Hi, we need a satellite that people are allowed to hack. Our security research group runs attack exercises on simulators, and nobody trusts that the results carry over to orbit. So we want our own 3U CubeSat with a target aboard that guests may break into. Whatever they do, we keep command of the satellite, log all traffic around the target, and can cut it off and restart it. Guests also get a camera to fight over, at 100 m a pixel or better from 500 km. The satellite should turn 90 degrees about any axis in 30 seconds. Nothing aboard may be able to change its orbit.

It flies in a standard dispenser. The rails follow the CubeSat Design Specification: a 100 mm square, 340.5 mm long, each rail 8.5 mm wide. The dispenser needs the outer 6 mm of every rail face clear. It gives 10 mm beyond the rails on all four sides, and at one end a 64 mm circle 36 mm deep. The limit is 5.5 kg. Launch means about 10 g, and they want nothing resonating below 100 Hz. The satellite must be dead in the dispenser, with three independent inhibits, any one of them enough, plus a safety that we remove by hand. Plan on a year in a 95-minute orbit with up to 35 minutes of shadow, drawing 10 W throughout, and get at least 20 W when it faces the Sun.

On the bench we want to charge it and talk to it without opening it, and it needs something to sit on, set up as it flies. We'll build two a year in our own lab and change them between flights, so it has to come apart with hand tools. This is a middle-priced project: we'll pay for proper flight-grade parts, but not for tooling or showpieces. Processes and suppliers are up to you.

The designer's answer:

The power budget shapes the outside. At 10 W for 95 minutes an orbit costs 15.8 Wh, all of it collected in 60 minutes of Sun. The body alone can't do that: its top has room for five 1 W cells. A single panel on each side carries seven cells, so two of them and the top give 19 W, which is short of the 20 W even before losses. Two panels a side, folded back on each other, give 28 cells and 28 W. I take two bi-fold wings.

**Two panels in 10 mm**

A panel has to lie between the dispenser's lanes. I make it 79.5 x 318 x 1.6 mm in FR4, so that it is its own circuit board. Seven cells leave a bare strip 16.8 mm wide between the fourth and the fifth, and the hold-down goes there without costing a cell.

The root pin sits 52 mm from the middle, just outside the lower rail. Its 1.6 mm knuckle radius then leaves 6.1 mm of the rail face free, and the fold hinge leaves the same at the upper rail. Folded, the highest point is the root leaf's heel, 6.5 mm above the rail.

Springs open the wings; a motor would add a drive that works once. Each fold spring has 16 coils of 0.5 mm wire at 3.9 mm mean diameter, which gives 206,000 x 0.5⁴ / (64 x 3.9 x 16) = 3.2 N mm per radian. Six of them wound 155 degrees hold the wing flat with 52 N mm. An outer panel of about 100 g, centred 42 mm from the pin, needs 41 N mm on the bench, so the wing also stays flat under gravity. Folded, the wire sees 32 x 18.9 / (π x 0.5³) = 1,540 MPa, or about 1,700 with the coil's curvature. Music wire of 2,400 MPa tensile strength yields near 1,870.

There is no damper, so the wing lands hard. I estimate a blow of up to 2.6 N m. The root leaf's heel meets the rail about 3.7 mm below the pin, so that is about 700 N over two hinges. I expect some 370 MPa in the fillets. That rules out 6061 for the hinges, so they are milled from 7075, which yields at 500. The wing will bounce a few times before it settles.

**Holding on, then letting go**

One cord ties each wing. It runs from a threaded stud in the outer panel, through the inner panel and a brass guide, over two resistors, to a knot under a pack of five steel blades. Turning the nut on the stud sets 140 N from outside. The blades give 2.3 mm at that pull, so a knot that settles 0.5 mm still leaves about 110 N. The cord's creep over months of waiting takes off more, and is still to be measured. At 10 g a 220 g wing pulls 22 N. Either 22 ohm resistor gets 7.2² / 22 = 2.4 W, which is meant to melt the cord alone. That has to be proved cold, in vacuum and on a low battery.

A second tie would stiffen the free edge, but it adds another release that must work. I drew the softer wing, but its figures below don't let it stay.

**Body and board stack**

Four separate rails would each depend on their joints for the 100 mm square. Instead each deck is milled in one piece with its two rails, and dowels in two bulkheads set the decks to each other. The side walls are 2 mm plates with 16 countersunk M2 screws each. At two satellites a year, 6061 milled from stock needs no tooling. Turned parts cover the camera and the pins.

Nine boards of 90 x 96 mm stand across the body on four M3 rods. The front bulkhead's screws and dowels lie in slots that take up 2 mm of stack length either way. Four milled frames carry heat from the payload boards and the power board to the walls.

Four 18650 cells give 7.2 V x 5.6 Ah = 40 Wh. A shadow takes 10 W x 35 min = 5.8 Wh, or 15 %. Two cells would go to 29 % on each of about 5,500 orbits a year, so I keep four.

**Keeping guests off the flight side**

Software partitions on one computer would be cheaper, but a guest who breaks out then owns the satellite. The target gets its own board and bus, and shares a fused supply with the firewall and the monitor. A firewall board is the only way between that bus and the flight bus, a gate array on a monitor board logs the traffic, and the flight computer switches the payload's power. The camera hangs on the target computer, so losing it costs us nothing in flight.

Three plunger switches in the rear rail feet each work their own transistor. A screwed-in flight pin works a fourth, which cuts off the cells, the Sun and the ground feed.

**Turning and looking**

Torque rods of 0.2 A m² in a 30 µT field give 6 µN m, far too slow for a 30-second turn, so there are three reaction wheels and the rods only unload them. The largest inertia is about 5 kg x 0.34² / 12 plus the wings, say 0.06 kg m². Turning 90 degrees in 30 s peaks at 0.105 rad/s. That needs 6.3 mN m s and 0.42 mN m. The 42 mm steel flywheel has 1.86 x 10⁻⁵ kg m², so at 7,000 rpm it stores 13.6 mN m s, and its motor is rated at 2 mN m. It is driven directly, without gears. Rotor and magnet weigh under 80 g, so the two 3 x 7 x 3 mm bearings see about 8 N at 10 g.

For the camera, a 25 mm lens on 6 µm pixels gives 120 m from 500 km, a 35 mm lens 86 m and a 50 mm lens 60 m. The 50 mm lens would end 48.8 mm beyond the rail ends, where the dispenser gives 36, so I take the 35 mm one, bought with a C-mount. It stands 37 mm proud of the front plate. I can't sink it far: the sensor's board stands only 10 mm ahead of the front bulkhead.

**Leads, assembly and the stand**

White jumpers cross each fold at a slant, so that they twist more than they bend. A flat flex crosses each root. Its end is bonded under a strip of FR4, which two M2 screws clamp to the bottom deck. Glued to the deck itself, it would have to be prised off before a wing comes away. Inside, most of the keyed plugs go in through the open sides. The stack and the wheel block go on the bottom deck, then come the top deck, the rear plate and the wings, whose flexes are clamped through the open sides. Each wall stands off on the slack of its leads while they are plugged in, then swings shut behind the root hinges. The right wall's Earth sensor is plugged in from the front, before the camera and front plate close the body. For service, a wall comes off with a hexalobular key; for the right one, the front plate comes off first.

The stand seats the lower rails 23.5 mm above the bench. The wings stop 7 degrees below level, and their lowest points, the corner pads at the tips, clear the bench by about 9.9 mm. On the stand, the outer panel must be unfolded by hand before the inner one is lowered, or it strikes the bench.

**Where it stands against the brief**

The model that follows doesn't yet have the second ties and the stiffer panels named here. Both must be in it before I release it.

- Command kept, traffic logged, target restarted: provided for in hardware; to be tested by attack.
- Camera: met, 500 km x 6 µm / 35 mm = 86 m a pixel.
- 90 degrees in 30 s: met by calculation, with twice the momentum needed.
- No change of orbit: met, there is no thruster.
- Rails: met as drawn.
- 6 mm lanes: not shown. They have 6.1 mm at the tightest, and the tolerances of panels and hinges, which may use up that 0.1 mm, must be added up before release. The specification's full 8.5 mm lane is not kept, so another dispenser may refuse it.
- 10 mm beyond the rails: met. The wings take 6.5 mm and the top cells' links 8.9 mm.
- End volume: met. The collar sits 4 mm above the middle, so it may measure at most 2 x (32 - 4) = 56 mm; it has 55.5. The lens ends 34.8 mm beyond the rail ends against 36.
- 5.5 kg: about 5.0 kg on estimate without the stand, before the second ties and stiffer panels; to be weighed.
- 100 Hz: missed. I estimate the folded wing's first mode near 52 Hz, the price of one tie. Each wing needs a second tie and release toward the front, where boards or the Earth sensor must make way and each panel may lose a cell. The places of both ties and the panels' stiffness have to be worked out for 100 Hz, with the outer panel still light enough for the fold springs to hold flat. The board stack, the single boards and the camera have yet to be calculated, for 100 Hz and for 10 g.
- 10 g: missed by calculation. The cord holds, but a front corner may lift about 4.5 mm, and the dispenser leaves 3.6 mm there. The corner screw's head would touch before the glass. The second tie must keep the lift below 3.6 mm, less any thickness that the panels gain, to be calculated and then shaken.
- Three inhibits and a hand safety: provided for; each is to be tested alone.
- 20 W in the Sun: met, 28 W x cos 7° + 5 W from the top = 32.8 W at the cells, or 28.8 W if the second ties cost a cell a panel. At 80 °C such cells give about 13 % less, which leaves 25 W before diode and converter losses.
- 10 W through shadow: met for capacity, at 15 % discharge. Recharging isn't shown: the battery takes charge only from 0 to 38 °C, and its temperature in orbit must be calculated.
- Flight-grade parts and a year's life: not shown. The processors, gate array and image sensor are commercial types, to be checked for radiation or replaced. A year's life is to be tested.
- Bench charging and data: met through the rear connector with the flight pin out. It charges only while the satellite draws less than the ground feed's 16 V x 0.75 A = 12 W, before losses.
- Bench support: met, with the unfolding order above.
- Hand tools: met for the walls, end plates, boards, wheels and wings. A wing comes away once its wall is off, its plug is out and its flex clamp and brackets are unscrewed.
- Middle price: not costed.

design.py (build123d, millimetres) builds the pieces and their assembly, and ends with product, the parts list, where each made piece names the folder of its shop programs. Its other words: bodies: what moves as one, the first standing still; joins: how the copies of a body hold; joints: a tree, each at 0 in the pose drawn; after: joints that move first; stops: copies that meet at the end of a range; springs: their two ends; cables: drawn only; order: each copy with the way it comes from, and how far; show: about six seconds of the product at work; comes_out: pulls right out; slings: cloth or cord fast to two bodies; yearly: how many are made in a year; spec: the ratings, loads, sizes and flows of such a product; drives: what moves each axis. Part 1 of 4:

FILE: design.py
"""A 3U CubeSat with two bi-fold solar wings and a camera, on its ground stand.

The lens looks along -y. Heights in the body are measured from the middle of the rail square.
"""
import math

from build123d import *


# Rails, to the CubeSat Design Specification (3U)
HALF, RAIL, RAIL_LENGTH, RAIL_EDGE, FOOT_EDGE = 50, 8.5, 340.5, 1, 0.5
INNER, RAIL_MID = HALF - RAIL, HALF - RAIL / 2
PLAY = 0.1

# Decks, walls and end plates
FRONT, REAR, TOP, BOTTOM = -166, 161, 58, -52
WALL_X, PLATE, DECK_EDGE, PLATE_EDGE = 49, 2, 0.6, 0.3
FLANGE_X = WALL_X - PLATE
SKIN, ROOM_X, ROOM_CORNER = 2.5, 40, 6.5
CEILING, FLOOR = TOP - SKIN, BOTTOM + SKIN
TOP_FLANGE, BOTTOM_FLANGE = 36.5, -34
END_WALL, TOP_END, BOTTOM_END = 11, 47.5, -42.5  # end walls of the decks
WALL_SCREW_Y, WALL_SCREW_Z = (-161, -117.5, -79.5, -41.5, 34.5, 72.5, 110.5, 156), 38.8
FRONT_TOP_SCREW, LOW_END_SCREW = (38, 54.3), (38, -46)
REAR_TOP_SCREW, REAR_PLATE_TOP = (36, 50.2), 54.5
LARGE_INSERT_D, LARGE_INSERT_AT = 4, ((37, 47.5), (39.5, -39))
SMALL_INSERT_D, SMALL_INSERT_PITCH, INSERT_GRIP = 3.2, (61.5, 75), 0.04
CLIP_AT = ((-22.5, 34), (124, -8))  # harness clips on the left wall
LEAD_HOLE, LEAD_BORE, FILM_HOLE = 4, 3, 2  # lined holes under the cell carriers and the hoods
DOWEL_D, DOWEL_L, DOWEL_OUT, DOWEL_HOLE, DOWEL_DEPTH = 3, 6, 1.6, 3.1, 1.8  # ISO 2338 m6

# Ground stand
STAND_W, STAND_H, STAND_SEAT, STAND_FLOOR, STAND_CHANNEL = 112, 27, 23.5, 10.5, 88
STAND_FRONT, STAND_REAR, STAND_NOTCH = -172.5, 170, 39
STAND_HOLES, STAND_SINK, STAND_EDGE = ((25.5, 5.2), (51, 18)), 4.6, 0.4
MID = STAND_SEAT + HALF

# Wing panels
PANEL_W, PANEL_L, PANEL_T, PANEL_CORNER, PANEL_GAP, PANEL_Y = 79.5, 318, 1.6, 2.5, 4.5, -7
EDGE_ROW, EDGE_HOLE, EDGE_PITCH = 2.3, 2.6, 6
CORNER_SCREW = (PANEL_W / 2 - 3.2, PANEL_L / 2 - 4)
PAD_D, PAD_BARREL, PAD_THREAD = 3.6, 2.6, 1.6
SNUBBER_D, SNUBBER_H, SNUBBER_EDGE, SNUBBER_Y = 3, 2, 2.6, (-108, -52.5, 51, 106.5)  # keep a stowed panel's glass 1 mm off the body's
WIRE_HOLE, WIRE_PITCH = 1, 7
WIRE_ROWS = ((-118.5, 5), (-63, 4), (-2, 2), (35, 1), (59, 2), (96, 4))  # first pad and count
JUMPERS = {"SOLAR": (-97.5, -2), "GND": (-90.5, 5), "NTC": (35, 117)}  # the pads that a wire joins across a fold
JUMPER_D, JUMPER_SLANT = 0.8, 8
STAKE_W, STAKE_L, STAKE_H, STAKE_AT = 3, 3.6, 0.9, 3.5  # holds a jumper beside its pad
HOLD_Y, HOLD_EDGE, HOLD_HOLE, TIE_SLOT, TIE_PITCH = 14, 5.2, 4, (2, 3.6), 12.6

# Solar cells
CELL_W, CELL_L, CELL_T, CELL_CROP, CELL_PITCH = 69, 39, 0.35, 8, 40.4
CELL_GROUPS = ((-128.3, 4), (48.7, 3))  # middle of the first cell and count
TAB_X, TAB_W, TAB_L, LINK_T = (-28.5, -18.5, 9, 19), 2.2, 4.6, 0.4
BUS_PAD = (12.4, 6)
FILM_W, FILM_T, BODY_PITCH, FILM_END, FILM_STRIP = 74, 0.2, 45.7, 1.1, 5.4
BODY_TABS = ((-31, 8), (-22.5, 5), (-1, 12), (22, 5))  # place and width
LOOP_X, LOOP_W, LOOP_L, LOOP_H, BYPASS = (-28, -22.5, -4.5, 0, 2.5, 22), 1.6, 3.8, 0.7, (-32, 5.6, 3, 0.4)  # the bypass diode: place and sizes
FOIL_T, CONTACT_W, CONTACT_Z = 0.025, 0.6, 0.2
FILM_PAD, FILM_PADS_AT = 3, ((28.5, 2.5), (33.5, 2.5))
TOP_PAIR_Y, TOP_TRIPLE_Y, LEFT_PAIR_Y, RIGHT_PAIR_Y = -162.5, -68.5, (-28.5, 118.2), -25

# Hinges. The dispenser is the Nanoracks NRCSD, which asks 6 mm of free face on every rail and gives 10 mm above it; the panels are too wide for lanes of 8.5.
GUIDE_LANE, STEM_R = 6, 1.6
ROOT_X, ROOT_Z = 52, GUIDE_LANE + PLAY + STEM_R - HALF
ROOT_EDGE, ROOT_SEAT, DROOP = 2.2, -0.55, 7  # the inner panel's edge and its underside, from the pin
ROOT_TRAVEL, FOLD_TRAVEL = 90 + DROOP, 180
HINGE_Y, HINGE_L, EYE_END, SPRING_ROOM = 136.5, 32, 12, 17.2
END_FLOAT, THRUST_D, THRUST_T = 0.6, 2.6, 0.5  # two washers locate a wing at its rear hinge; the front one floats, for the panel and the body grow 0.16 apart in 60 K
FOLD_L, FOLD_ROOM = 36, 28  # longer than the root's, for springs that carry the outer panel
KNUCKLE_R, PIN_HOLE, PIN_PLAY = 1.5, 1.6, 0.04
PIN_D = PIN_HOLE - PIN_PLAY
GROOVE_D, GROOVE_W, CLIP_T, PIN_END = 1.2, 0.4, 0.3, 0.9  # for retaining rings DIN 6799 size 1.2
LEAF_T, LEAF_UNDER, LEAF_START, LEAF_BAY, LEAF_RELIEF, HEAD_NEST = 0.7, 6, 1.6, 2.5, 1.1, 3.2
FOLD_EDGE = PANEL_GAP / 2
SHOULDER = LEAF_T + PANEL_T
BRACKET_T, BRACKET_TOP, BRACKET_SCREW, BRACKET_PITCH = 1.6, 8.3, 4.8, 9.5
LEDGE_TOP, ARM_RISE, ARM_BLEND, NECK_R = 1.7, 20, 1.4, 0.5
# The root leaf's heel lands on the rail's side. A wing opens with a blow of up to 2.6 N m, which gives 370 MPa in the fillets of leaf and bracket; they yield at 500.
ROOT_LEAF_T, HEEL_L, BAY_R = 1.3, 4.5, 1.7
ROOT_UNDER = ROOT_SEAT - ROOT_LEAF_T
STRIP_W, STRIP_L, STRIP_T, STRIP_BOSS, STRIP_GROOVE = 3.8, 30.4, 0.9, (2.5, 1.3), 0.55
INNER_SCREWS, OUTER_SCREWS = (-EDGE_PITCH, EDGE_PITCH), (-2 * EDGE_PITCH, 0, 2 * EDGE_PITCH)
ROOT_WIRE, ROOT_COILS, ROOT_COIL_R, ROOT_PITCH = 0.4, 12, 1.4, 0.402
FOLD_WIRE, FOLD_COILS, FOLD_COIL_R, FOLD_PITCH, SLEEVE_D = 0.5, 16, 1.95, 0.508, 3
FOLD_LEG_ANGLE, LEG_BEND_R, LEG_GRIP, BRACKET_LEG = 25, 0.6, 2.6, 3.2
# Six fold springs give 52 N mm against the outer panel's 41 when flat; folded they give 114 N mm at 1550 MPa, and three are 27 long.
ROOT_PRELOAD, FOLD_PRELOAD = 90, 155  # degrees
ROOT_COIL_L, FOLD_COIL_L = ROOT_COILS * ROOT_PITCH, FOLD_COILS * FOLD_PITCH
ROOT_BAY, FOLD_BAY = 5.5, FOLD_ROOM / 3
FLEX_W, FLEX_T, FLEX_Z, FLEX_SLOT, FLEX_INSIDE, FLEX_UNDER = 8, 0.15, -37.2, (11, 3), 43, 17
CLAMP, CLAMP_X, CLAMP_PITCH, CLAMP_ROOM = (3.6, 16, 1.6), 45, 12, 17  # bonded to each flex; holds it to the bottom deck, and lets it go with a key

# Hold-down and release. A cord runs from a stud in the anchor through the guide, over two heaters and down to a knot under a pack of blades.
# The knot is pushed in through the guide and hooked in through the tie hole; with the wing folded, the anchor is turned until the cord pulls 140 N.
HOLD_Z = ROOT_Z + ROOT_EDGE + PANEL_W - HOLD_EDGE
GUIDE_D, GUIDE_NUB, CORD_HOLE, CORD_MOUTH = 10, 5.6, 2.7, 3.7
GUIDE_SHANK, GUIDE_L = 5, 6
ANCHOR_D, ANCHOR_FLATS, ANCHOR_FLANGE, STUD_D = 7, 5, 0.3, 2.5
ANCHOR_SHANK, STUD_L, CORD_D = 2.4, 6, 0.8  # braided UHMWPE, 800 N
ANCHOR_COLLAR_W, HEEL_W, HEEL_H = 9, 1.2, 0.5  # so high that the collar stays on it as the panels bend
TIE_HOLE_D, TIE_HOLE_AT = 8.5, (13, 23.5)
RELEASE_SCREWS = (-19, -11, 10)  # along the wall from the cord guide
RELEASE_FROM, RELEASE_TO, RELEASE_ABOVE, RELEASE_BELOW, RELEASE_T, RELEASE_H = -22.5, 12, 6, 6.8, 4, 12.5
BLADES, BLADE_T, BLADE_W, BLADE_TIP_W, BLADE_ROOT, BLADE_TIP = 5, 0.5, 12, 7, -17, 2
BLADE_Y, BLADE_Z, BLADE_SCREW, KEYHOLE = 10.2, 6.3, (-20, 3), (-2.6, 2.6, 1)
HEATER_BOARD_L, THIN_BOARD = 17, 0.8
HEATER_D, HEATER_L, HEATER_LEAD, HEATER_SPAN, HEATER_OHMS = 1.6, 3.6, 0.5, 6.6, 22  # axial resistor, size 0204
HEATER_Y, HEATER_HOLE, HEATER_WELL, HEATER_PADS_AT = (3.4, 5.4), 0.7, 3.8, (6.6, -1.8)  # the cord bends 15 degrees over each

# Camera
LENS_Z, COLLAR_D, COLLAR_L, COLLAR_FLARE, RING_L, RING_BORE = 4, 55.5, 11, 1, 20.5, 43.5  # the dispenser gives a 64 mm circle, 36 deep from the rail ends
RING_SCREW_R, RING_HOLE, BARREL_D, LENS_RIM_D, LENS_RIM_L, LENS_PROUD, GLASS_D = 24.8, 2.2, 41, 45, 3.5, 37, 37.5
RING_GROOVES, RING_GROOVE_W, RING_GROOVE_D = (1.2, 2.6, 4), 0.4, 55
PILOT_D, PILOT_L, CAMERA_BORE, RING_PILOT, RING_LIP = 46, 0.9, 42, (45, 1.4), (41.6, 4)
O_RING, O_SEAT = 1.5, (43.4, 2)
CAMERA_FLANGE, CAMERA_SCREW_R, CAMERA_L, LENS_SEAT, SENSOR_ROOM = (60, 4), 25.5, 38.5, 20, 30
MOUNT_D, MOUNT_PITCH, MOUNT_L = 25.4, 0.794, 4  # C-mount, 1-32 UN, with the sensor 17.5 behind its shoulder
CAMERA_VENT, CAMERA_VENT_R = 2.5, 19.5
SENSOR_BOARD, SENSOR_SCREWS, SHIM_T, SENSOR_SOCKET = 34, 27, 0.5, (0, 7)

# Ports, sensors and switches
PORT_AT, PORT_D, PORT_LIP, PORT_NOTCH = (-3, 112), 18, 1.2, (1.6, 0.8)
PINHOLE_AT, PINHOLE_D = (25.5, 98), 1.5
PORT_SCREW_AT, PORT_SCREW_PITCH = (-3.3, 105), (66, 34)
# One mount carries the fine Sun sensor, which looks through the port where the wings do, and the star camera, which looks aft, square to the Sun and away from the lens.
STAR_BODY, STAR_H, FINE_SUN_H, STAR_SCREWS, STAR_DOWELS, STAR_MOUNT = 32, 30, 5, 25, 26, (73, 50, 4)
STAR_SCREW_SUNK, MOUNT_DOWELS, MOUNT_REAR = 0.3, ((-32, 105), (26, 112)), 133
STAR_AT, BAFFLE_D, BAFFLE_MOUTH, STAR_GLASS_D, GLASS_FLOOR = (-19, 29), 20, 18, 11, 2  # the baffle shades the glass from 26 degrees off its axis
BLOCK_X, BLOCK_L, BLOCK_T, BLOCK_SINK, BLOCK_RIM, BLOCK_CORNER = (-7, 39), 19, 5, 2, 2.5, 2.2
BLOCK_SCREWS, FLIGHT_PIN_AT, FLIGHT_PIN_HEAD, FLIGHT_PIN_CUP = ((-2, 145.5), (12, 145.5)), (28, 148), (9.5, 3), (6, 1.8)
FLIGHT_PIN_RELIEF, FLIGHT_PIN_PUSH = (3.9, 2), 1.5
SWITCH_THREAD, SWITCH_L, SWITCH_SUNK, PLUNGER_D, PLUNGER_L, PLUNGER_OUT, PLUNGER_TRAVEL = 5, 9, 0.3, 2.5, 7, 2, 2
SWITCH_RAILS, SWITCH_WAY_Y, SWITCH_WAY_W = ((1, -1), (-1, -1), (-1, 1)), 146.5, 7  # in three rear feet, to the CubeSat Design Specification
PIN_BOSS_D, PIN_BOSS_Z = 9, 39
HOOD_Y, HOOD_W, HOOD_T, HOOD_ENDS, HOOD_BOSS, HOOD_VENT, HOOD_SCREW = 158, 11, 1.6, (-32, 13), (9.4, 6), -11, -24
DIODE_D, DIODE_L, REAR_DIODE, BOTTOM_DIODE, PINHOLE_T = 5.6, 3.5, (30, 20), (35.5, 112), 0.5
EARTH_AT, EARTH_PORT, EARTH_SCREWS = (-127, 3), 13, 38
EARTH_BODY = (14, 46, 13)
SERVICE_AT, SERVICE_WINDOW, SERVICE_SCREWS = (5, 40), (12, 5), 18
RADIO_PATCH, NAV_PATCH, PATCH_T, PATCH_RIM, PATCH_PLATE, NAV_PLATE = 38, 25, 2.5, 6, 1.5, 2
BOTTOM_PATCH_AT, REAR_PATCH_AT, NAV_PATCH_AT = (0, -66), (-15.5, -15), (29, -15)
JACK_D, JACK_L, JACK_BORE, JACK_GRIP, JACK_HOLE = 3.6, 3.8, 2.4, 2.4, 5  # MMCX jack on each antenna's back and on the receiver
ELBOW, FERRULE_D, FERRULE_L, COAX_D = 3.4, 2.2, 6, 1.1  # right-angle MMCX plug
UFL_BASE, UFL_D, UFL_H, UFL_MATED, UFL_L = (2.6, 0.35), 2, 1.25, 2.4, 4  # U.FL socket and plug on each radio
RECEIVER, RECEIVER_Y, RECEIVER_SCREWS, RECEIVER_POST = (60, 33, 9), -134.5, (53, 26), 3
IMU, IMU_AT, IMU_SCREWS = (24, 24, 10), (-30, -12), 19

# Board stack, in PC/104 size
BOARD_W, BOARD_H, BOARD_T, STACK_Z = 90, 96, 1.6, 4
ROD_PITCH, ROD_HOLE, ROD_L, SPACER_D = (68, 86), 3.2, 200, 6
CHANNEL = (22, 5)  # harness channel along the top
BULKHEAD_T, REAR_BULKHEAD_Y, BULKHEAD_SCREWS, BULKHEAD_DOWELS = 6, 70, 40, (55, 45)
STACK_PLAY = 2  # the front bulkhead's screws and dowels lie in slots, which take up the stack's length either way
BULKHEAD_WINDOWS = (((0, 18), (76, 32)), ((13, -19), (50, 30)))
FLOOR_CHANNEL = (11, 9, 9)  # place, width and height of the harness notches along the floor
GAP, REAR_GAP, UNDER_BATTERY, OVER_BATTERY = 15, 8, 5, 8
FRAME_RIM, FRAME_WEB, FRAME_LIFT, FRAME_BOSS, FRAME_PAD_H, FRAME_POST = 3, 3, 0.7, 7, 40, 14
FRAME_WINDOW = ((0, 22), (56, 20))
BUS_Y, BUS_L, BUS_W, BUS_SOCKET_H, BUS_ENGAGE = -41.5, 26, 5, 7.5, 4
CHIP_H, GAP_PAD_T, GAP_PAD_SQUEEZE, CHIP_PAD, WALL_PAD = 1.5, 1, 0.2, (10, 10), (12, 36)
PAD_GAP = GAP_PAD_T - GAP_PAD_SQUEEZE
POWER_PAD = (12, 12)
SOCKET_W, SOCKET_H, PLUG_H, PLUG_GRIP, CONTACT_PITCH = 3.7, 4.7, 6.2, 0.03, 1.25

# Battery of four 18650 cells
BATTERY_D, BATTERY_L, BATTERY_PITCH, BATTERY_Y = 18.4, 65, 19.4, 1.5
CRADLE_T, CRADLE_W, CRADLE_EAR, TROUGH_D = 12, 58, 7, 18.8
STRAP_W, STRAP_T, HEATER_FILM = 8, 0.2, (46, 64, 0.3)
BATTERY_SOCKET_AT, BATTERY_SOCKET, BATTERY_PLUG_H, BATTERY_CONTACTS = (39.5, 1.5), (12.4, 5.75, 7), 9.8, 2.5  # JST XH, four contacts

# Reaction wheels and torque rods
WHEEL_SIDE, WHEEL_CORNER, WHEEL_H, COVER_T, WHEEL_ROOM, WHEEL_FLOOR, WHEEL_SCREWS = 47, 3, 15.5, 4.5, 44, 2, 39
COVER_SPIGOT, COVER_SINK, WHEEL_SLOT, VENT_R, WHEEL_PILOT = (41, 1), 3, 3.2, 12, (22, 1.5)
BEARING_BORE, BEARING_D, BEARING_W, BEARING_Z, BEARING_RELIEF, WAVE_H, BOND_GAP = 3, 7, 3, 1.5, 5.8, 0.5, 0.03
JOURNAL = BEARING_BORE + 0.004  # k5
STATOR_BORE, STATOR_D, STATOR_Z, STATOR_H, STATOR_SEAT = 10, 23.2, 5.5, 4.5, 12
MAGNET_BORE, MAGNET_D, MAGNET_H = 24, 29, 6
FLYWHEEL_D, FLYWHEEL_Z, FLYWHEEL_H, FLYWHEEL_WEB, HUB_D, HUB_PRESS, SHAFT_COLLAR = 42, 4.6, 9.4, 2.5, 4, 0.02, (5.4, 1)
HALL_BOARD, HALL_TAB = (42, 12.2), (3, 23.3)  # the tab's width and reach
STATOR_FLAT = 4.5  # the flat clocks the stator and the tab the Hall board, within 10 electrical degrees of each other
CORNER_X, CORNER_Y, CORNER_T, CORNER_RIGHT, CORNER_FRONT, CORNER_TOP = -39.5, 149.5, 4, 32, 78, 4.5
WHEEL_Y, WHEEL_Z, WHEEL_X = 101.5, -19, 8.5
CORNER_SCREWS, CORNER_DOWELS = ((-27, 84), (-27, 136), (24, 136), (10, 82)), ((-27, 110), (10, 136))
TORQUER_D, TORQUER_L, TORQUER_LIFT, HOLDER_L, HOLDER_W = 9, 62, 9.5, 31, 12  # the windings stand 1 mm off the wheels' block
HOLDER_SCREWS, Z_TORQUER_AT, Y_TORQUER_AT = 23.5, (87.5, 1.5), (126.75, -13.5)
X_TORQUER_AT = (-11, 11.5)

PITCH = {1.6: 0.35, 2: 0.4, 2.5: 0.45, 3: 0.5, 4: 0.7, 5: 0.8}
FLAT_HEAD, FLAT_SINK = {2: 3.8, 2.5: 4.7, 3: 5.5}, {2: 4.4, 2.5: 5.5, 3: 6.3}  # ISO 14581, and ISO 15065 for its countersink
CAP_HEAD = {2: 3.8, 2.5: 4.5}  # ISO 4762
WASHER_D, WASHER_BORE, WASHER_T = 6, 2.7, 0.5  # ISO 7089 M2.5
ON = (Align.CENTER, Align.CENTER, Align.MIN)
UNDER = (Align.CENTER, Align.CENTER, Align.MAX)
SIDES = (-1, 1)


# Places. A screw's place is where its head bears, with z pointing back at the driver.

def facing(origin, z_dir, x_dir):
    return Plane(origin, x_dir=x_dir, z_dir=z_dir).location


def on_wall(side, y, z, x=WALL_X):
    return facing((side * x, y, z), (side, 0, 0), (0, side, 0))


def on_front(x, z, y=FRONT - PLATE):
    return facing((x, y, z), (0, -1, 0), (1, 0, 0))


def on_rear(x, z, y=REAR + PLATE):
    return facing((x, y, z), (0, 1, 0), (-1, 0, 0))


def on_bottom(x, y, z=BOTTOM):
    return facing((x, y, z), (0, 0, -1), (1, 0, 0))


def grid(dx, dy):
    return [Pos(i * dx / 2, j * dy / 2) for j in SIDES for i in SIDES]


def circle_of(radius, start):
    return [Rot(0, 0, start + 90 * k) * Pos(radius, 0) for k in range(4)]


def each(frames, places):
    return [frame * place for frame in frames for place in places]


FLIP, HALF_TURN = Rot(180, 0, 0), Rot(0, 0, 180)
ALONG_Y = Rot(-90, 0, 0)
BODY = Pos(0, 0, MID)

WALL_SCREWS = {side: [on_wall(side, y, k * WALL_SCREW_Z) for k in SIDES for y in WALL_SCREW_Y] for side in SIDES}
FRONT_SCREWS = [on_front(side * x, z) for x, z in (LOW_END_SCREW, FRONT_TOP_SCREW) for side in SIDES]
REAR_SCREWS = [on_rear(side * x, z) for x, z in (LOW_END_SCREW, REAR_TOP_SCREW) for side in SIDES]
LARGE_INSERTS = [on_front(side * x, z) for x, z in LARGE_INSERT_AT for side in SIDES]
SMALL_INSERTS = each([on_front(0, LENS_Z)], grid(*SMALL_INSERT_PITCH))
CLIP_SCREWS = [on_wall(-1, y, z) for y, z in CLIP_AT]

# Wings: x runs outward from the hinge line, z toward the cells. Left comes before right, inner before outer.
HINGE_LINES = [Pos(side * ROOT_X, PANEL_Y, ROOT_Z) * Rot(0, 0, 90 - 90 * side) for side in SIDES]
ROOTS = [line * Rot(0, DROOP, 0) for line in HINGE_LINES]
FOLDS = [root * Pos(ROOT_EDGE + PANEL_W + FOLD_EDGE, 0, ROOT_SEAT - LEAF_T) for root in ROOTS]
STATIONS = [Pos(0, k * HINGE_Y) for k in SIDES]
PANELS = [root * Pos(ROOT_EDGE + PANEL_W / 2 + k * (PANEL_W + PANEL_GAP), 0, ROOT_SEAT) * Rot(0, 0, 90 - 90 * side) for side, root in zip(SIDES, ROOTS) for k in (0, 1)]
ROOT_BRACKETS, ROOT_LEAVES, FORK_LEAVES = each(HINGE_LINES, STATIONS), each(ROOTS, STATIONS), each(FOLDS, STATIONS)
EYE_LEAVES = each(FORK_LEAVES, [HALF_TURN])
BRACKET_SCREWS = each(ROOT_BRACKETS, [Pos(FLANGE_X + BRACKET_T - ROOT_X, k * BRACKET_PITCH / 2, BRACKET_SCREW) * Rot(0, 90, 0) for k in SIDES])
ROOT_ROW, FOLD_ROW = Pos(ROOT_EDGE + EDGE_ROW, 0, ROOT_SEAT - LEAF_T), Pos(FOLD_EDGE + EDGE_ROW, 0, 0)
ROOT_ROWS, INNER_ROWS, OUTER_ROWS = each(ROOT_LEAVES, [ROOT_ROW]), each(EYE_LEAVES, [FOLD_ROW]), each(FORK_LEAVES, [FOLD_ROW])
ON_PANEL = [Pos(0, 0, LEAF_T + PANEL_T)]
ROOT_SPRINGS, FOLD_SPRINGS = each(ROOT_BRACKETS, [Pos(0, k * ROOT_BAY) for k in (-1, 0, 1)]), each(FORK_LEAVES, [Pos(0, k * FOLD_BAY) for k in (-1, 0)])
ROOT_PINS, FOLD_PINS = each(ROOT_BRACKETS, [ALONG_Y]), each(FORK_LEAVES, [ALONG_Y])
PIN_CLIPS = [pin * Pos(0, 0, k * (length + GROOVE_W) / 2 - CLIP_T / 2) * HALF_TURN for pins, length in ((ROOT_PINS, HINGE_L), (FOLD_PINS, FOLD_L)) for pin in pins for k in SIDES]
THRUST_WASHERS = [pin * Pos(0, 0, k * (EYE_END + END_FLOAT / 2) - THRUST_T / 2) for pin in ROOT_PINS if pin.position.Y > 0 for k in SIDES]
CELL_ROWS = [[Pos(0, first + k * CELL_PITCH, PANEL_T) for k in range(count)] for first, count in CELL_GROUPS]
CORNERS = grid(2 * CORNER_SCREW[0], 2 * CORNER_SCREW[1])
SNUBBERS = each(PANELS[::2], [Pos(side * (PANEL_W / 2 - SNUBBER_EDGE), y, PANEL_T) for side in SIDES for y in SNUBBER_Y])
ANCHORS = [PANELS[2 * k + 1] * Pos(-side * (PANEL_W / 2 - HOLD_EDGE), HOLD_Y - PANEL_Y, PANEL_T) * Rot(0, 0, 90 + 90 * side) for k, side in enumerate(SIDES)]  # x toward the fold
JUMPER_ENDS = [PANELS[2 * k + n] * Pos((1 - 2 * n) * side * (PANEL_W / 2 - EDGE_ROW), y, PANEL_T) * Rot(0, 0, 180 * n - side * JUMPER_SLANT)
               for k, side in enumerate(SIDES) for n in (0, 1) for y in (ends[n] for ends in JUMPERS.values())]
ROOT_FLEXES = [Pos(0, HOLD_Y - PANEL_Y) * line for line in HINGE_LINES]
FLEX_CLAMPS = [Pos(side * CLAMP_X, HOLD_Y, FLEX_Z + FLEX_T / 2) for side in SIDES]
CLAMP_SCREWS = each(FLEX_CLAMPS, [Pos(0, k * CLAMP_PITCH / 2, CLAMP[2]) for k in SIDES])

# Cell carriers: y runs from the end with the first link.
PAIRS = [Pos(0, TOP_PAIR_Y, TOP), *[on_wall(-1, y, 0) * Rot(0, 0, -90) for y in LEFT_PAIR_Y], on_wall(1, RIGHT_PAIR_Y, 0) * Rot(0, 0, 90)]
TRIPLE = Pos(0, TOP_TRIPLE_Y, TOP)
STRINGS = [[film * Pos(0, FILM_STRIP + CELL_L / 2 + k * BODY_PITCH, FILM_T) for k in range(count)] for film, count in [*((pair, 2) for pair in PAIRS), (TRIPLE, 3)]]
FILM_PADS = [*([pair * Pos(x, y + k * BODY_PITCH, FILM_T) for k in (0, 1) for x, y in FILM_PADS_AT] for pair in PAIRS), [TRIPLE * Pos(-x, y, FILM_T) for x, y in FILM_PADS_AT]]
TOP_LEADS = [(-4, TOP_PAIR_Y + 2 * BODY_PITCH - 6), (2.5, TOP_TRIPLE_Y + 3)]
WALL_LEADS = {-1: [(LEFT_PAIR_Y[0] - 3, -2.5), (LEFT_PAIR_Y[1] - 2 * BODY_PITCH + 8, -14.5)], 1: [(RIGHT_PAIR_Y - 3, -2.5)]}

# Fittings inside the walls: z points into the body.
RELEASES = [facing((side * FLANGE_X, HOLD_Y, HOLD_Z), (-side, 0, 0), (0, side, 0)) for side in SIDES]  # y points down
RELEASE_WALL_SCREWS = {side: [on_wall(side, HOLD_Y + y, HOLD_Z) for y in RELEASE_SCREWS] for side in SIDES}
BLADE_SEATS = [release * facing((0, BLADE_Y, BLADE_Z), (0, 1, 0), (side, 0, 0)) for side, release in zip(SIDES, RELEASES)]
BLADE_SCREWS = [Pos(BLADE_SCREW[0], k * BLADE_SCREW[1]) for k in SIDES]
HEATER_HOLES = [(k * HEATER_SPAN / 2, y) for y in HEATER_Y for k in SIDES]
HOODS = [on_wall(side, HOOD_Y, 0) * Rot(0, 0, 90 + 90 * side) for side in SIDES]
WALL_BUSHES = {side: [*(on_wall(side, y, z) for y, z in WALL_LEADS[side]), HOODS[side > 0]] for side in SIDES}
TOP_BUSHES = [Pos(x, y, TOP) for x, y in TOP_LEADS]
EARTH = on_wall(1, *EARTH_AT, FLANGE_X) * FLIP
EARTH_WALL_SCREWS = [on_wall(1, EARTH_AT[0], EARTH_AT[1] + k * EARTH_SCREWS / 2) for k in SIDES]
HOLDERS = [on_rear(*X_TORQUER_AT, REAR) * FLIP, on_wall(1, *Y_TORQUER_AT, FLANGE_X) * FLIP, on_wall(1, *Z_TORQUER_AT, FLANGE_X) * FLIP * Rot(0, 0, 90)]
HOLDER_WALL_SCREWS = each(HOLDERS, [Pos(k * HOLDER_SCREWS / 2, 0, -PLATE) * FLIP for k in SIDES])
DIODES = [*each(HOODS, [Pos(0, 0, 0.5)]), on_rear(*REAR_DIODE, REAR + PLATE - DIODE_L), on_bottom(*BOTTOM_DIODE, BOTTOM + DIODE_L), Pos(*PINHOLE_AT, TOP - PINHOLE_T - DIODE_L)]
SWITCHES = [*(on_rear(i * RAIL_MID, k * RAIL_MID, RAIL_LENGTH / 2 - SWITCH_SUNK) for i, k in SWITCH_RAILS), Pos(*FLIGHT_PIN_AT, PIN_BOSS_Z + SWITCH_L)]
SERVICE = on_rear(*SERVICE_AT, REAR)
SERVICE_WALL_SCREWS = [SERVICE * Pos(k * SERVICE_SCREWS / 2, 0, PLATE) for k in SIDES]
RADIO_PATCHES, NAV_ANTENNA = [on_bottom(*BOTTOM_PATCH_AT), on_rear(*REAR_PATCH_AT)], on_rear(*NAV_PATCH_AT)
RADIO_PATCH_SCREWS = each(RADIO_PATCHES, grid(RADIO_PATCH + PATCH_RIM, RADIO_PATCH + PATCH_RIM))
NAV_PATCH_SCREWS = each([NAV_ANTENNA], grid(NAV_PATCH + PATCH_RIM, NAV_PATCH + PATCH_RIM))
RECEIVER_PLACE, RECEIVER_JACK = Pos(0, RECEIVER_Y, FLOOR + RECEIVER_POST), Pos(RECEIVER[0] / 2 - 14, 0, RECEIVER[2])
JACKS = [*(antenna * FLIP * Rot(0, 0, turn) for antenna, turn in zip([*RADIO_PATCHES, NAV_ANTENNA], (65, 90, -90))), RECEIVER_PLACE * RECEIVER_JACK]  # a plug's lead leaves along its x
PORT_SCREWS = each([Pos(*PORT_SCREW_AT, TOP)], grid(*PORT_SCREW_PITCH))
PORT, STAR = Pos(*PORT_AT, CEILING - STAR_MOUNT[2]), on_rear(*STAR_AT, MOUNT_REAR - STAR_MOUNT[2])
STAR_PINS, MOUNT_PINS = [Pos(k * STAR_DOWELS / 2, 0) for k in SIDES], [Pos(x, y, CEILING) for x, y in MOUNT_DOWELS]
BLOCK_FLOOR = TOP - BLOCK_SINK
LENS_FRONT, CAMERA = on_front(0, LENS_Z), on_rear(0, LENS_Z, FRONT)

# The stack is built forward from the rear bulkhead; each level is the face that looks aft.
LEVEL, _y = {}, REAR_BULKHEAD_Y
BATTERY_GAP = UNDER_BATTERY + 2 * CRADLE_T + OVER_BATTERY
for _name, _gap in (("attitude", REAR_GAP), ("rear radio", GAP), ("battery", GAP), ("power", BATTERY_GAP), ("front radio", GAP), ("flight", GAP), ("firewall", GAP), ("monitor", GAP), ("sandbox", GAP), ("bulkhead", GAP)):
    LEVEL[_name] = on_front(0, STACK_Z, _y - _gap)
    _y -= _gap + BOARD_T
BOARDS, PAYLOAD = list(LEVEL)[:-1], ("firewall", "monitor", "sandbox")
FRAMED = (*PAYLOAD, "power")
OVER = {name: LEVEL[name] * Pos(0, 0, BOARD_T) for name in BOARDS}
BULKHEADS = [on_front(0, STACK_Z, REAR_BULKHEAD_Y + BULKHEAD_T), LEVEL["bulkhead"]]
BULKHEAD_FEET = [facing((k * BULKHEAD_SCREWS / 2, BOTTOM - STACK_Z, BULKHEAD_T / 2), (0, -1, 0), (1, 0, 0)) for k in SIDES]
LOW_PINS, HIGH_PINS = ([facing((k * pitch / 2, z - STACK_Z, BULKHEAD_T / 2), (0, out, 0), (1, 0, 0)) for k in SIDES] for pitch, z, out in zip(BULKHEAD_DOWELS, (FLOOR, CEILING), SIDES))
RODS = grid(*ROD_PITCH)
CRADLE = OVER["battery"] * Pos(0, 0, UNDER_BATTERY + CRADLE_T)
CELL_HEIGHTS = [BATTERY_Y + (k - 1.5) * BATTERY_PITCH for k in range(4)]
IMU_HOLES = [Pos(IMU_AT[0] + k * IMU_SCREWS / 2, IMU_AT[1] + k * IMU_SCREWS / 2, BULKHEAD_T) for k in SIDES]
SENSOR = CAMERA * Pos(0, 0, CAMERA_L + SHIM_T + BOARD_T) * Rot(0, 180, 0)

# Harness sockets: board, x, y, contacts, turn, and whether on the board's back. They face the bays that stay open until the walls go on,
# and within a bay only leads of one kind share a size.
SOCKETS = {
    "wheel x": ("attitude", -27, 9, 8, 0, True), "wheel y": ("attitude", -8, 9, 8, 0, True), "wheel z": ("attitude", 11, 9, 8, 0, True),
    "torquer y": ("attitude", 27, 9, 2, 0, True), "torquer z": ("attitude", 31, 27, 2, 0, True), "torquer x": ("attitude", -30, 18, 2, 0, True),
    "sun left": ("attitude", -32, 27, 4, 0, True), "sun right": ("attitude", 18.5, 27, 4, 0, True), "sun rear": ("attitude", 17, 18, 4, 0, True),
    "sun bottom": ("attitude", 30, 18, 4, 0, True), "sun top": ("attitude", 5.5, 27, 4, 0, True),
    "fine sun": ("attitude", -6.5, 27, 3, 0, True), "star camera": ("attitude", -19, 27, 5, 0, True), "service": ("attitude", -4, 18, 7, 0, True),
    "right switch": ("battery", 38, -28, 3, 0, False), "left switch": ("battery", -38, -28, 3, 0, False),
    "pin switch": ("battery", 38, -12, 3, 0, False), "upper switch": ("battery", -38, -12, 3, 0, False), "heater": ("battery", -40.5, 1.5, 7, 90, False),
    "left wing": ("power", -38, -28, 5, 0, True), "right wing": ("power", 38, -28, 5, 0, True),
    "left release": ("power", -38, -20, 4, 0, True), "right release": ("power", 38, -20, 4, 0, True),
    "front left cells": ("power", -38, -12, 2, 0, True), "right cells": ("power", 38, -12, 2, 0, True), "rear left cells": ("power", -38, -4, 2, 0, True),
    "top pair": ("power", -38, 4, 2, 0, True), "top triple": ("power", 38, 4, 2, 0, True),
    "receiver": ("flight", -40, -20, 4, 90, False),
    "imu": ("sandbox", -20, 18, 4, 0, False), "earth sensor": ("sandbox", 20, 18, 4, 0, False),
    "camera": ("sandbox", 0, 18, 15, 0, False), "sensor": ("sensor", *SENSOR_SOCKET, 15, 0, True),
}
BY_SIZE = {ways: [name for name in SOCKETS if SOCKETS[name][3] == ways] for ways in sorted({socket[3] for socket in SOCKETS.values()})}
COAX_AT = (17, -26.5)
COAX_PORTS = [OVER[name] * Pos(COAX_AT) for name in ("rear radio", "front radio")]
COAX_PLUGS = [COAX_PORTS[0], COAX_PORTS[1] * Rot(0, 0, -90)]
BATTERY_PORT = OVER["battery"] * Pos(BATTERY_SOCKET_AT) * Rot(0, 0, 90)


def socket_place(name):
    board, x, y, _, turn, back = SOCKETS[name]
    return LEVEL.get(board, SENSOR) * Pos(x, y, 0 if back else BOARD_T) * Rot(0, 180 * back, turn)


# Wheels x, y and z on the three faces of their bracket; the lead leaves toward +x.
WHEELS = [
    facing((CORNER_X + CORNER_T, WHEEL_Y, WHEEL_Z), (1, 0, 0), (0, 0, 1)),
    facing((0, CORNER_Y - CORNER_T, WHEEL_Z), (0, -1, 0), (0, 0, 1)),
    Pos(WHEEL_X, WHEEL_Y, FLOOR + CORNER_T),
]
MOUNT_CORNERS, COVER_CORNERS = ([Pos(k * WHEEL_SCREWS / 2, k * turn * WHEEL_SCREWS / 2) for k in SIDES] for turn in (1, -1))
WHEEL_HEAD = Pos(0, 0, WHEEL_H + COVER_T - COVER_SINK)
BEARINGS = each(WHEELS, [Pos(0, 0, BEARING_Z), Pos(0, 0, WHEEL_H)])


# Features that many pieces share. Holes run down z from the current places.

def hole(d, depth, start=0):
    with Locations((0, 0, -start)):
        Cylinder(d / 2, depth, align=UNDER, mode=Mode.SUBTRACT)


def sink(d, top_d, start=0):
    with Locations((0, 0, -start)):
        Cone(d / 2, top_d / 2, (top_d - d) / 2, align=UNDER, mode=Mode.SUBTRACT)


def countersunk(size, depth, sunk=0):
    hole(size + 0.2, depth)
    sink(size + 0.2, FLAT_SINK[size] + 2 * sunk)


def blind_thread(size, depth, start=0):
    hole(size, depth, start)
    hole(size - PITCH[size], depth + 2 * PITCH[size], start)


def blind_reamed(d, depth):
    hole(d, depth)
    hole(d - 0.2, depth + 1)


def slots(places, width, depth):
    """Slots along y for what the stack's length moves."""
    for place in places:
        with BuildSketch(place) as slot:
            SlotCenterToCenter(2 * STACK_PLAY, width, rotation=90)
        extrude(slot.sketch, amount=-depth, mode=Mode.SUBTRACT)


def turned(*corners):
    """A body of revolution about z through (diameter, z) corners."""
    with BuildSketch(Plane.XZ) as half:
        Polygon(*[(d / 2, z) for d, z in corners], align=None)
    revolve(half.sketch, Axis.Z)


def slab(width, length, radius, thickness, z=0, at=(0, 0), mode=Mode.ADD):
    """A rounded rectangle, raised from z by its thickness."""
    with BuildSketch(Plane.XY.offset(z)) as outline:
        with Locations(at):
            RectangleRounded(width, length, radius)
    extrude(outline.sketch, amount=thickness, dir=(0, 0, 1), mode=mode)


def block(xs, ys, zs, mode=Mode.ADD):
    """A box between two values on each axis."""
    with Locations([(sum(xs) / 2, sum(ys) / 2, sum(zs) / 2)]):
        Box(*(abs(b - a) for a, b in (xs, ys, zs)), mode=mode)


def mirrored(half):
    """The corners of an outline that is symmetric about its upright axis."""
    return [*half, *((-x, y) for x, y in reversed(half))]


# Structure

def deck_blank(sign, face, flange, end_wall, room_rear):
    """A deck with its two rails, its wall flanges, its hollow, and the seats of the bulkheads' dowels and the deployment switches."""
    with BuildSketch(Plane.XZ.offset(-FRONT)) as section:
        Polygon(*mirrored([(INNER, face), (INNER, sign * INNER), (FLANGE_X, sign * INNER), (FLANGE_X, flange), (ROOM_X, flange), (ROOM_X, end_wall)])[::-sign], align=None)
        chamfer([v for v in section.vertices() if abs(v.Y - face) < PLAY], DECK_EDGE)
    extrude(section.sketch, amount=REAR - FRONT, dir=(0, 1, 0))
    with BuildPart(mode=Mode.PRIVATE) as rails:
        with BuildSketch(Plane.XZ) as squares:
            with Locations([(side * RAIL_MID, sign * RAIL_MID) for side in SIDES]):
                Rectangle(RAIL, RAIL)
            fillet([v for v in squares.vertices() if abs(v.X) > HALF - PLAY and abs(v.Y) > HALF - PLAY], RAIL_EDGE)
        extrude(amount=RAIL_LENGTH / 2, both=True)
        chamfer([edge for edge in rails.edges() if abs(edge.center().Y) > REAR], FOOT_EDGE)
    add(rails.part)
    room_front = FRONT + END_WALL
    slab(2 * ROOM_X, room_rear - room_front, ROOM_CORNER, face - sign * SKIN - end_wall, end_wall, (0, (room_front + room_rear) / 2), Mode.SUBTRACT)
    with Locations([place for side in SIDES for place in WALL_SCREWS[side] if place.position.Z * sign > 0]):
        hole(2, FLANGE_X - ROOM_X, PLATE)
    with Locations([place for place in FRONT_SCREWS + REAR_SCREWS if place.position.Z * sign > 0]):
        blind_thread(2.5, 7, PLATE)
    rear_pins, front_pins = (each([bulkhead], each(HIGH_PINS if sign > 0 else LOW_PINS, [FLIP])) for bulkhead in BULKHEADS)
    with Locations(rear_pins):  # they set the rail square
        hole(DOWEL_HOLE, DOWEL_DEPTH)
    slots(front_pins, DOWEL_HOLE, DOWEL_DEPTH)
    for side in (i for i, k in SWITCH_RAILS if k == sign):  # a switch's lead leaves its rail by a pocket behind the wall
        with Locations(on_rear(side * RAIL_MID, sign * RAIL_MID, RAIL_LENGTH / 2)):
            blind_thread(SWITCH_THREAD, SWITCH_L + 1.5)
            hole(LEAD_BORE, RAIL_LENGTH / 2 - SWITCH_WAY_Y)
        block((side * ROOM_X, side * HALF), (SWITCH_WAY_Y - SWITCH_WAY_W / 2, SWITCH_WAY_Y + SWITCH_WAY_W / 2), (flange, sign * INNER), Mode.SUBTRACT)
        slab(2 * SWITCH_WAY_W, SWITCH_WAY_W, 3.2, sign * (TOP_END - INNER), sign * INNER, (side * (TOP_END - SWITCH_WAY_W), SWITCH_WAY_Y), Mode.SUBTRACT)


def make_top_deck():
    with BuildPart() as deck:
        deck_blank(1, TOP, TOP_FLANGE, TOP_END, REAR - BLOCK_L - SKIN)
        with Locations((*FLIGHT_PIN_AT, PIN_BOSS_Z)):
            Cylinder(PIN_BOSS_D / 2, TOP_END - PIN_BOSS_Z, align=ON)  # carries the flight pin's switch
        block((-HALF, HALF), (HOLD_Y + RELEASE_FROM - 1, HOLD_Y + RELEASE_TO + 1), (TOP_FLANGE, INNER), Mode.SUBTRACT)  # room for the release units
        slab(BLOCK_X[1] - BLOCK_X[0], 2 * BLOCK_L, BLOCK_CORNER, -BLOCK_T, TOP, (sum(BLOCK_X) / 2, REAR), Mode.SUBTRACT)
        with Locations((*FLIGHT_PIN_AT, TOP)):
            hole(SWITCH_THREAD, TOP - PIN_BOSS_Z)
        with Locations([(x, y, TOP) for x, y in BLOCK_SCREWS]):
            hole(2, TOP - TOP_END)
        with Locations((*PORT_AT, TOP)):
            hole(PORT_D, SKIN)
            sink(PORT_D, PORT_D + 2 * PORT_LIP)
        with Locations(PORT_SCREWS):
            countersunk(2.5, SKIN)
        with Locations(TOP_BUSHES):
            hole(LEAD_HOLE, SKIN)
        with Locations((*PINHOLE_AT, TOP)):
            hole(PINHOLE_D, SKIN)
            hole(DIODE_D + PLAY, SKIN, PINHOLE_T)  # a Sun sensor looks out beside the wings' cells
        with Locations(each(MOUNT_PINS, [FLIP])):
            hole(DOWEL_HOLE, DOWEL_DEPTH)
    return deck.part

def make_bottom_deck():
    with BuildPart() as deck:
        deck_blank(-1, BOTTOM, BOTTOM_FLANGE, BOTTOM_END, REAR - END_WALL)
        block((-HALF, HALF), (HOLD_Y - CLAMP_ROOM / 2, HOLD_Y + CLAMP_ROOM / 2), (FLEX_Z - FLEX_T / 2, BOTTOM_FLANGE), Mode.SUBTRACT)  # each flex strip is clamped to this floor, which relieves its lead
        with Locations(CLAMP_SCREWS):
            blind_thread(2, 6.5)
        with Locations(BRACKET_SCREWS):
            hole(2, FLANGE_X - ROOM_X, BRACKET_T)
        with Locations(each([RECEIVER_PLACE], grid(*RECEIVER_SCREWS))):
            Cylinder(SPACER_D / 2, RECEIVER_POST, align=UNDER)
            hole(2.5, RECEIVER_POST + SKIN)
        with Locations(RADIO_PATCHES[0]):
            hole(JACK_HOLE, SKIN)
        with Locations(RADIO_PATCH_SCREWS[:4]):
            hole(2, SKIN)
        with Locations(each(BULKHEADS[:1], BULKHEAD_FEET) + [on_bottom(x, y) for x, y in CORNER_SCREWS]):
            countersunk(2.5, SKIN)
        slots(each(BULKHEADS[1:], BULKHEAD_FEET), 2.7, SKIN)
        with Locations([on_bottom(x, y) for x, y in CORNER_DOWELS]):
            hole(DOWEL_D, SKIN)
        with Locations(on_bottom(*BOTTOM_DIODE)):
            hole(DIODE_D + PLAY, SKIN)
    return deck.part


def side_wall(side):
    with BuildPart() as wall:
        with BuildSketch(Plane.YZ.offset(side * FLANGE_X)):
            with Locations(((FRONT + REAR) / 2, 0)):
                Rectangle(REAR - FRONT, 2 * (INNER - PLAY))
            with Locations([(PANEL_Y + k * HINGE_Y, ROOT_Z) for k in SIDES]):
                RectangleRounded(2 * EYE_END + 0.4, 2 * BRACKET_TOP + 0.6, 1.2, mode=Mode.SUBTRACT)
            with Locations((HOLD_Y, -INNER)):  # open to the edge, so that the wall goes on over the flex strip
                RectangleRounded(FLEX_SLOT[0], 2 * (INNER + FLEX_Z) + FLEX_SLOT[1], FLEX_SLOT[1] / 2, mode=Mode.SUBTRACT)
        extrude(amount=side * PLATE)
        chamfer(wall.faces().sort_by(Axis.X)[-(side > 0)].edges(), PLATE_EDGE)
        with Locations(WALL_SCREWS[side] + RELEASE_WALL_SCREWS[side]):
            countersunk(2, PLATE)
        with Locations(on_wall(side, HOLD_Y, HOLD_Z)):
            hole(GUIDE_D + PLAY, PLATE)
        with Locations(on_wall(side, *TIE_HOLE_AT)):
            hole(TIE_HOLE_D, PLATE)
        with Locations(WALL_BUSHES[side]):
            hole(LEAD_HOLE, PLATE)
        with Locations(each([HOODS[side > 0]], [Pos(0, y) for y in (HOOD_VENT, HOOD_SCREW)])):
            hole(2.7, PLATE)
        if side < 0:
            with Locations(CLIP_SCREWS):
                countersunk(2, PLATE)
        else:
            with Locations(EARTH_WALL_SCREWS + HOLDER_WALL_SCREWS[2:]):
                countersunk(3, PLATE)
            with Locations(on_wall(side, *EARTH_AT)):
                hole(EARTH_PORT, PLATE)
    return wall.part


def make_left_wall():
    return side_wall(-1)


def make_right_wall():
    return side_wall(1)


def end_plate(y, top):
    """The outline of the body, notched round the four rail feet."""
    edge = INNER - 0.4
    with BuildSketch(Plane.XZ.offset(-y)) as outline:
        Polygon(*mirrored([(edge, BOTTOM), (edge, -edge), (WALL_X, -edge), (WALL_X, edge), (edge, edge), (edge, top)]), align=None)
        fillet([v for v in outline.vertices() if abs(abs(v.X) - edge) + abs(abs(v.Y) - edge) < PLAY], 1.1)
    extrude(outline.sketch, amount=PLATE, dir=(0, 1, 0))


def make_front_plate():
    with BuildPart() as plate:
        end_plate(FRONT - PLATE, TOP)
        chamfer(plate.faces().sort_by(Axis.Y)[0].edges(), PLATE_EDGE)
        with Locations(FRONT_SCREWS):
            countersunk(2.5, PLATE)
        with Locations(LENS_FRONT):
            hole(PILOT_D + PLAY, PLATE)
            with Locations(circle_of(CAMERA_SCREW_R, 0)):
                hole(2.7, PLATE)
        with Locations(LARGE_INSERTS):
            hole(LARGE_INSERT_D, PLATE)
        with Locations(SMALL_INSERTS):
            hole(SMALL_INSERT_D, PLATE)
    return plate.part


def make_rear_plate():
    with BuildPart() as plate:
        end_plate(REAR, REAR_PLATE_TOP)
        with BuildSketch(Plane.XZ.offset(-REAR)):
            with Locations(SERVICE_AT):
                RectangleRounded(SERVICE_WINDOW[0] + 0.4, SERVICE_WINDOW[1] + 0.4, 1.7)
        extrude(amount=-PLATE, mode=Mode.SUBTRACT)
        with Locations(REAR_SCREWS):
            countersunk(2.5, PLATE)
        with Locations(HOLDER_WALL_SCREWS[:2]):
            countersunk(3, PLATE)
        with Locations(SERVICE_WALL_SCREWS):
            countersunk(2, PLATE)
        with Locations(RADIO_PATCH_SCREWS[4:] + NAV_PATCH_SCREWS):
            hole(2, PLATE)
        with Locations(RADIO_PATCHES[1], NAV_ANTENNA):
            hole(JACK_HOLE, PLATE)
        with Locations(on_rear(*REAR_DIODE)):
            hole(DIODE_D + PLAY, PLATE)
        with Locations(on_rear(*STAR_AT)):
            hole(BAFFLE_D + 1, PLATE)
    return plate.part


def bulkhead_plate():
    top, low = CEILING - STACK_Z, FLOOR - STACK_Z
    shoulder, hip = TOP_FLANGE - STACK_Z - 4, BOTTOM_FLANGE - STACK_Z + 4
    x, width, height = FLOOR_CHANNEL
    with BuildSketch() as outline:
        Polygon(*mirrored([(ROOM_X - PLAY, low), (ROOM_X - PLAY, hip - 2), (FLANGE_X - PLAY, hip + 12), (FLANGE_X - PLAY, shoulder - 12), (ROOM_X - PLAY, shoulder + 2), (ROOM_X - PLAY, top)]), align=None)
        fillet([v for v in outline.vertices() if abs(v.X) < ROOM_X and low < v.Y < top], 4)
        with Locations((0, top)):
            RectangleRounded(CHANNEL[0], 2 * (top - BOARD_H / 2 + CHANNEL[1]), 3.5, mode=Mode.SUBTRACT)
        with Locations([(side * x, low) for side in SIDES]):
            RectangleRounded(width, 2 * height, 3.5, mode=Mode.SUBTRACT)
        for at, size in BULKHEAD_WINDOWS:
            with Locations(at):
                RectangleRounded(*size, 3.5, mode=Mode.SUBTRACT)
    extrude(outline.sketch, amount=BULKHEAD_T, dir=(0, 0, 1))
    with Locations(BULKHEAD_FEET):
        blind_thread(2.5, 6.5, SKIN)
    with Locations(LOW_PINS + HIGH_PINS):
        blind_reamed(DOWEL_D, DOWEL_L - DOWEL_OUT)


def make_rear_bulkhead():
    with BuildPart() as bulkhead:
        bulkhead_plate()
        with Locations(RODS):
            hole(3, BULKHEAD_T, -BULKHEAD_T)
    return bulkhead.part


def make_front_bulkhead():
    with BuildPart() as bulkhead:
        bulkhead_plate()
        with Locations(RODS):
            hole(ROD_HOLE, BULKHEAD_T, -BULKHEAD_T)
        with Locations(IMU_HOLES):
            hole(2, BULKHEAD_T)
    return bulkhead.part


def make_stand():
    with BuildPart() as stand:
        with BuildSketch(Plane.XZ.offset(-STAND_FRONT)):
            Polygon(*mirrored([(STAND_W / 2, 0), (STAND_W / 2, STAND_H), (HALF + 0.2, STAND_H), (HALF + 0.2, STAND_SEAT), (STAND_CHANNEL / 2, STAND_SEAT), (STAND_CHANNEL / 2, STAND_FLOOR)]), align=None)
        extrude(amount=STAND_REAR - STAND_FRONT, dir=(0, 1, 0))
        chamfer([edge for end in stand.faces().filter_by(Axis.Y) for edge in end.edges()], STAND_EDGE)
        with Locations([(0, PANEL_Y + k * HINGE_Y, STAND_SEAT) for k in SIDES]):
            Box(STAND_W, STAND_NOTCH, STAND_H, align=ON, mode=Mode.SUBTRACT)  # clears the root hinges
        with Locations([on_front(side * x, z, STAND_FRONT) for x, z in STAND_HOLES for side in SIDES]):
            blind_thread(4, 8)
            sink(4, STAND_SINK)
    return stand.part


def make_service_block():
    width, middle = BLOCK_X[1] - BLOCK_X[0] - 2 * PLAY, sum(BLOCK_X) / 2
    with BuildPart() as service:
        slab(width, 2 * (BLOCK_L - PLAY), BLOCK_CORNER, -BLOCK_T, TOP, (middle, REAR))
        block((-HALF, HALF), (REAR, REAR + BLOCK_L), (TOP - BLOCK_T, TOP), Mode.SUBTRACT)
        block((-HALF, HALF), (REAR - BLOCK_L, REAR - BLOCK_RIM), (BLOCK_FLOOR, TOP), Mode.SUBTRACT)
        with Locations([(x, y, TOP) for x, y in BLOCK_SCREWS]):
            hole(2.2, BLOCK_T)
        with Locations((*FLIGHT_PIN_AT, TOP)):
            hole(SWITCH_THREAD + 0.2, BLOCK_T)
    return service.part


FLIGHT_PIN_L = BLOCK_FLOOR - PIN_BOSS_Z - SWITCH_L - PLUNGER_OUT + FLIGHT_PIN_PUSH


def make_flight_pin():
    (d, high), (neck, neck_l) = FLIGHT_PIN_HEAD, FLIGHT_PIN_RELIEF
    with BuildPart() as pin:  # its head is knurled
        turned((0, -FLIGHT_PIN_L), (3.8, -FLIGHT_PIN_L), (SWITCH_THREAD, 0.6 - FLIGHT_PIN_L), (SWITCH_THREAD, -neck_l), (neck, -neck_l), (neck, 0), (d, 0), (d, high - 0.4), (d - 0.8, high), (0, high))
        with Locations((0, 0, high)):
            hole(*FLIGHT_PIN_CUP)
    return pin.part


def make_sun_hood():
    with BuildPart() as hood:
        slab(HOOD_W, HOOD_ENDS[1] - HOOD_ENDS[0], 1, HOOD_T, 0, (0, sum(HOOD_ENDS) / 2))
        Cylinder(HOOD_BOSS[0] / 2, HOOD_BOSS[1], align=ON)
        with Locations((0, 0, HOOD_BOSS[1])):
            hole(DIODE_D + PLAY, HOOD_BOSS[1])
        with Locations((0, HOOD_VENT, HOOD_T), (0, HOOD_SCREW, HOOD_T)):
            countersunk(2.5, HOOD_T)
    return hood.part


# Wings

WIRE_PADS = [(side * (PANEL_W / 2 - EDGE_ROW), first + k * WIRE_PITCH) for side in SIDES for first, count in WIRE_ROWS for k in range(count)]


def make_panel():
    with BuildPart() as panel:
        with BuildSketch() as outline:
            Rectangle(PANEL_W, PANEL_L)
            chamfer(outline.vertices(), PANEL_CORNER)
            with GridLocations(PANEL_W - 2 * EDGE_ROW, 2 * HINGE_Y, 2, 2), GridLocations(0, EDGE_PITCH, 1, 5):
                Circle(EDGE_HOLE / 2, mode=Mode.SUBTRACT)
            with Locations(CORNERS):
                Circle((PAD_BARREL + PLAY) / 2, mode=Mode.SUBTRACT)
            with Locations((0, HOLD_Y - PANEL_Y)):
                with GridLocations(PANEL_W - 2 * HOLD_EDGE, 0, 2, 1):
                    Circle(HOLD_HOLE / 2, mode=Mode.SUBTRACT)
                with GridLocations(PANEL_W - 2 * EDGE_ROW, TIE_PITCH, 2, 2):
                    RectangleRounded(*TIE_SLOT, 0.6, mode=Mode.SUBTRACT)
            with Locations(WIRE_PADS):
                Circle(WIRE_HOLE / 2, mode=Mode.SUBTRACT)
        extrude(amount=PANEL_T)
    return panel.part


def make_wing_cell():
    with BuildPart() as cell:
        with BuildSketch() as outline:
            Rectangle(CELL_W, CELL_L)
            chamfer(outline.vertices().group_by(Axis.Y)[-1], CELL_CROP)
            with Locations([(x, k * CELL_PITCH / 2) for x in TAB_X for k in SIDES]):
                Rectangle(TAB_W, TAB_L, mode=Mode.SUBTRACT)  # the tabs are welded here
        extrude(amount=CELL_T)
    return cell.part


def link(end, diode, pads):
    """An interconnect at one end of a wing cell, about the cell's middle."""
    y = end * CELL_PITCH / 2
    with BuildPart() as metal:
        with BuildSketch():
            with Locations((-4, y)):
                Rectangle(CELL_W - 2 * CELL_CROP + 6, 0.7)
            with Locations([(x, y) for x in TAB_X]):
                Rectangle(TAB_W, TAB_L)
            if diode:
                Polygon((-CELL_W / 2, y), (-CELL_W / 2, CELL_L / 2 - CELL_CROP + 1), (CELL_CROP - CELL_W / 2 - 0.3, y), align=None)
            if pads:
                with Locations([((TAB_X[k] + TAB_X[k + 1]) / 2, y + end * BUS_PAD[1] / 2) for k in (0, 2)]):
                    Rectangle(*BUS_PAD)
        extrude(amount=LINK_T)
    return metal.part


def make_start_link():
    return link(-1, diode=False, pads=True)


def make_cell_link():
    return link(1, diode=True, pads=False)


def make_end_link():
    return link(1, diode=True, pads=True)


def make_corner_pad():
    with BuildPart() as pad:  # two of them meet when the wing is folded
        turned((PAD_THREAD, -LEAF_T), (PAD_D, -LEAF_T), (PAD_D, 0), (PAD_BARREL, 0), (PAD_BARREL, PANEL_T - 0.2), (PAD_THREAD, PANEL_T - 0.2))
    return pad.part


def make_cord_anchor():
    with BuildPart() as anchor:  # a sleeve nut, which draws up the cord's stud and is then staked
        turned((0, -ANCHOR_SHANK), (HOLD_HOLE - PLAY, -ANCHOR_SHANK), (HOLD_HOLE - PLAY, 0), (ANCHOR_D, 0), (ANCHOR_D, ANCHOR_FLANGE), (0, ANCHOR_FLANGE))
        with BuildSketch():
            RegularPolygon(ANCHOR_FLATS / 2, 6, major_radius=False)
        extrude(amount=STRIP_T)
        with Locations((0, 0, STRIP_T)):
            hole(STUD_D, STRIP_T + ANCHOR_SHANK)
    return anchor.part


def make_cord_stud():
    with BuildPart() as stud:  # it comes twice as long, and is nipped off flush once the cord is tight
        turned((0, 0), (STUD_D - 0.6, 0), (STUD_D, -0.3), (STUD_D, 1.2 - STUD_L), (2 * CORD_D, -STUD_L), (0, -STUD_L))
    return stud.part


def make_anchor_collar():
    with BuildPart() as collar:  # insulates and parts the folded panels; the cord pulls it over its heel, and so presses the outer panel's free edge shut
        slab(2 * HOLD_EDGE, ANCHOR_COLLAR_W, 1, -2 * LEAF_T)
        block((-HOLD_EDGE, HOLD_EDGE - HEEL_W), (-ANCHOR_COLLAR_W, ANCHOR_COLLAR_W), (-2 * LEAF_T, HEEL_H - 2 * LEAF_T), Mode.SUBTRACT)
        hole(HOLD_HOLE, 2 * LEAF_T)
    return collar.part


def make_snubber():
    with BuildPart() as snubber:
        Cylinder(SNUBBER_D / 2, SNUBBER_H, align=ON)
        fillet(snubber.edges().sort_by(Axis.Z)[-1], 0.5)
    return snubber.part
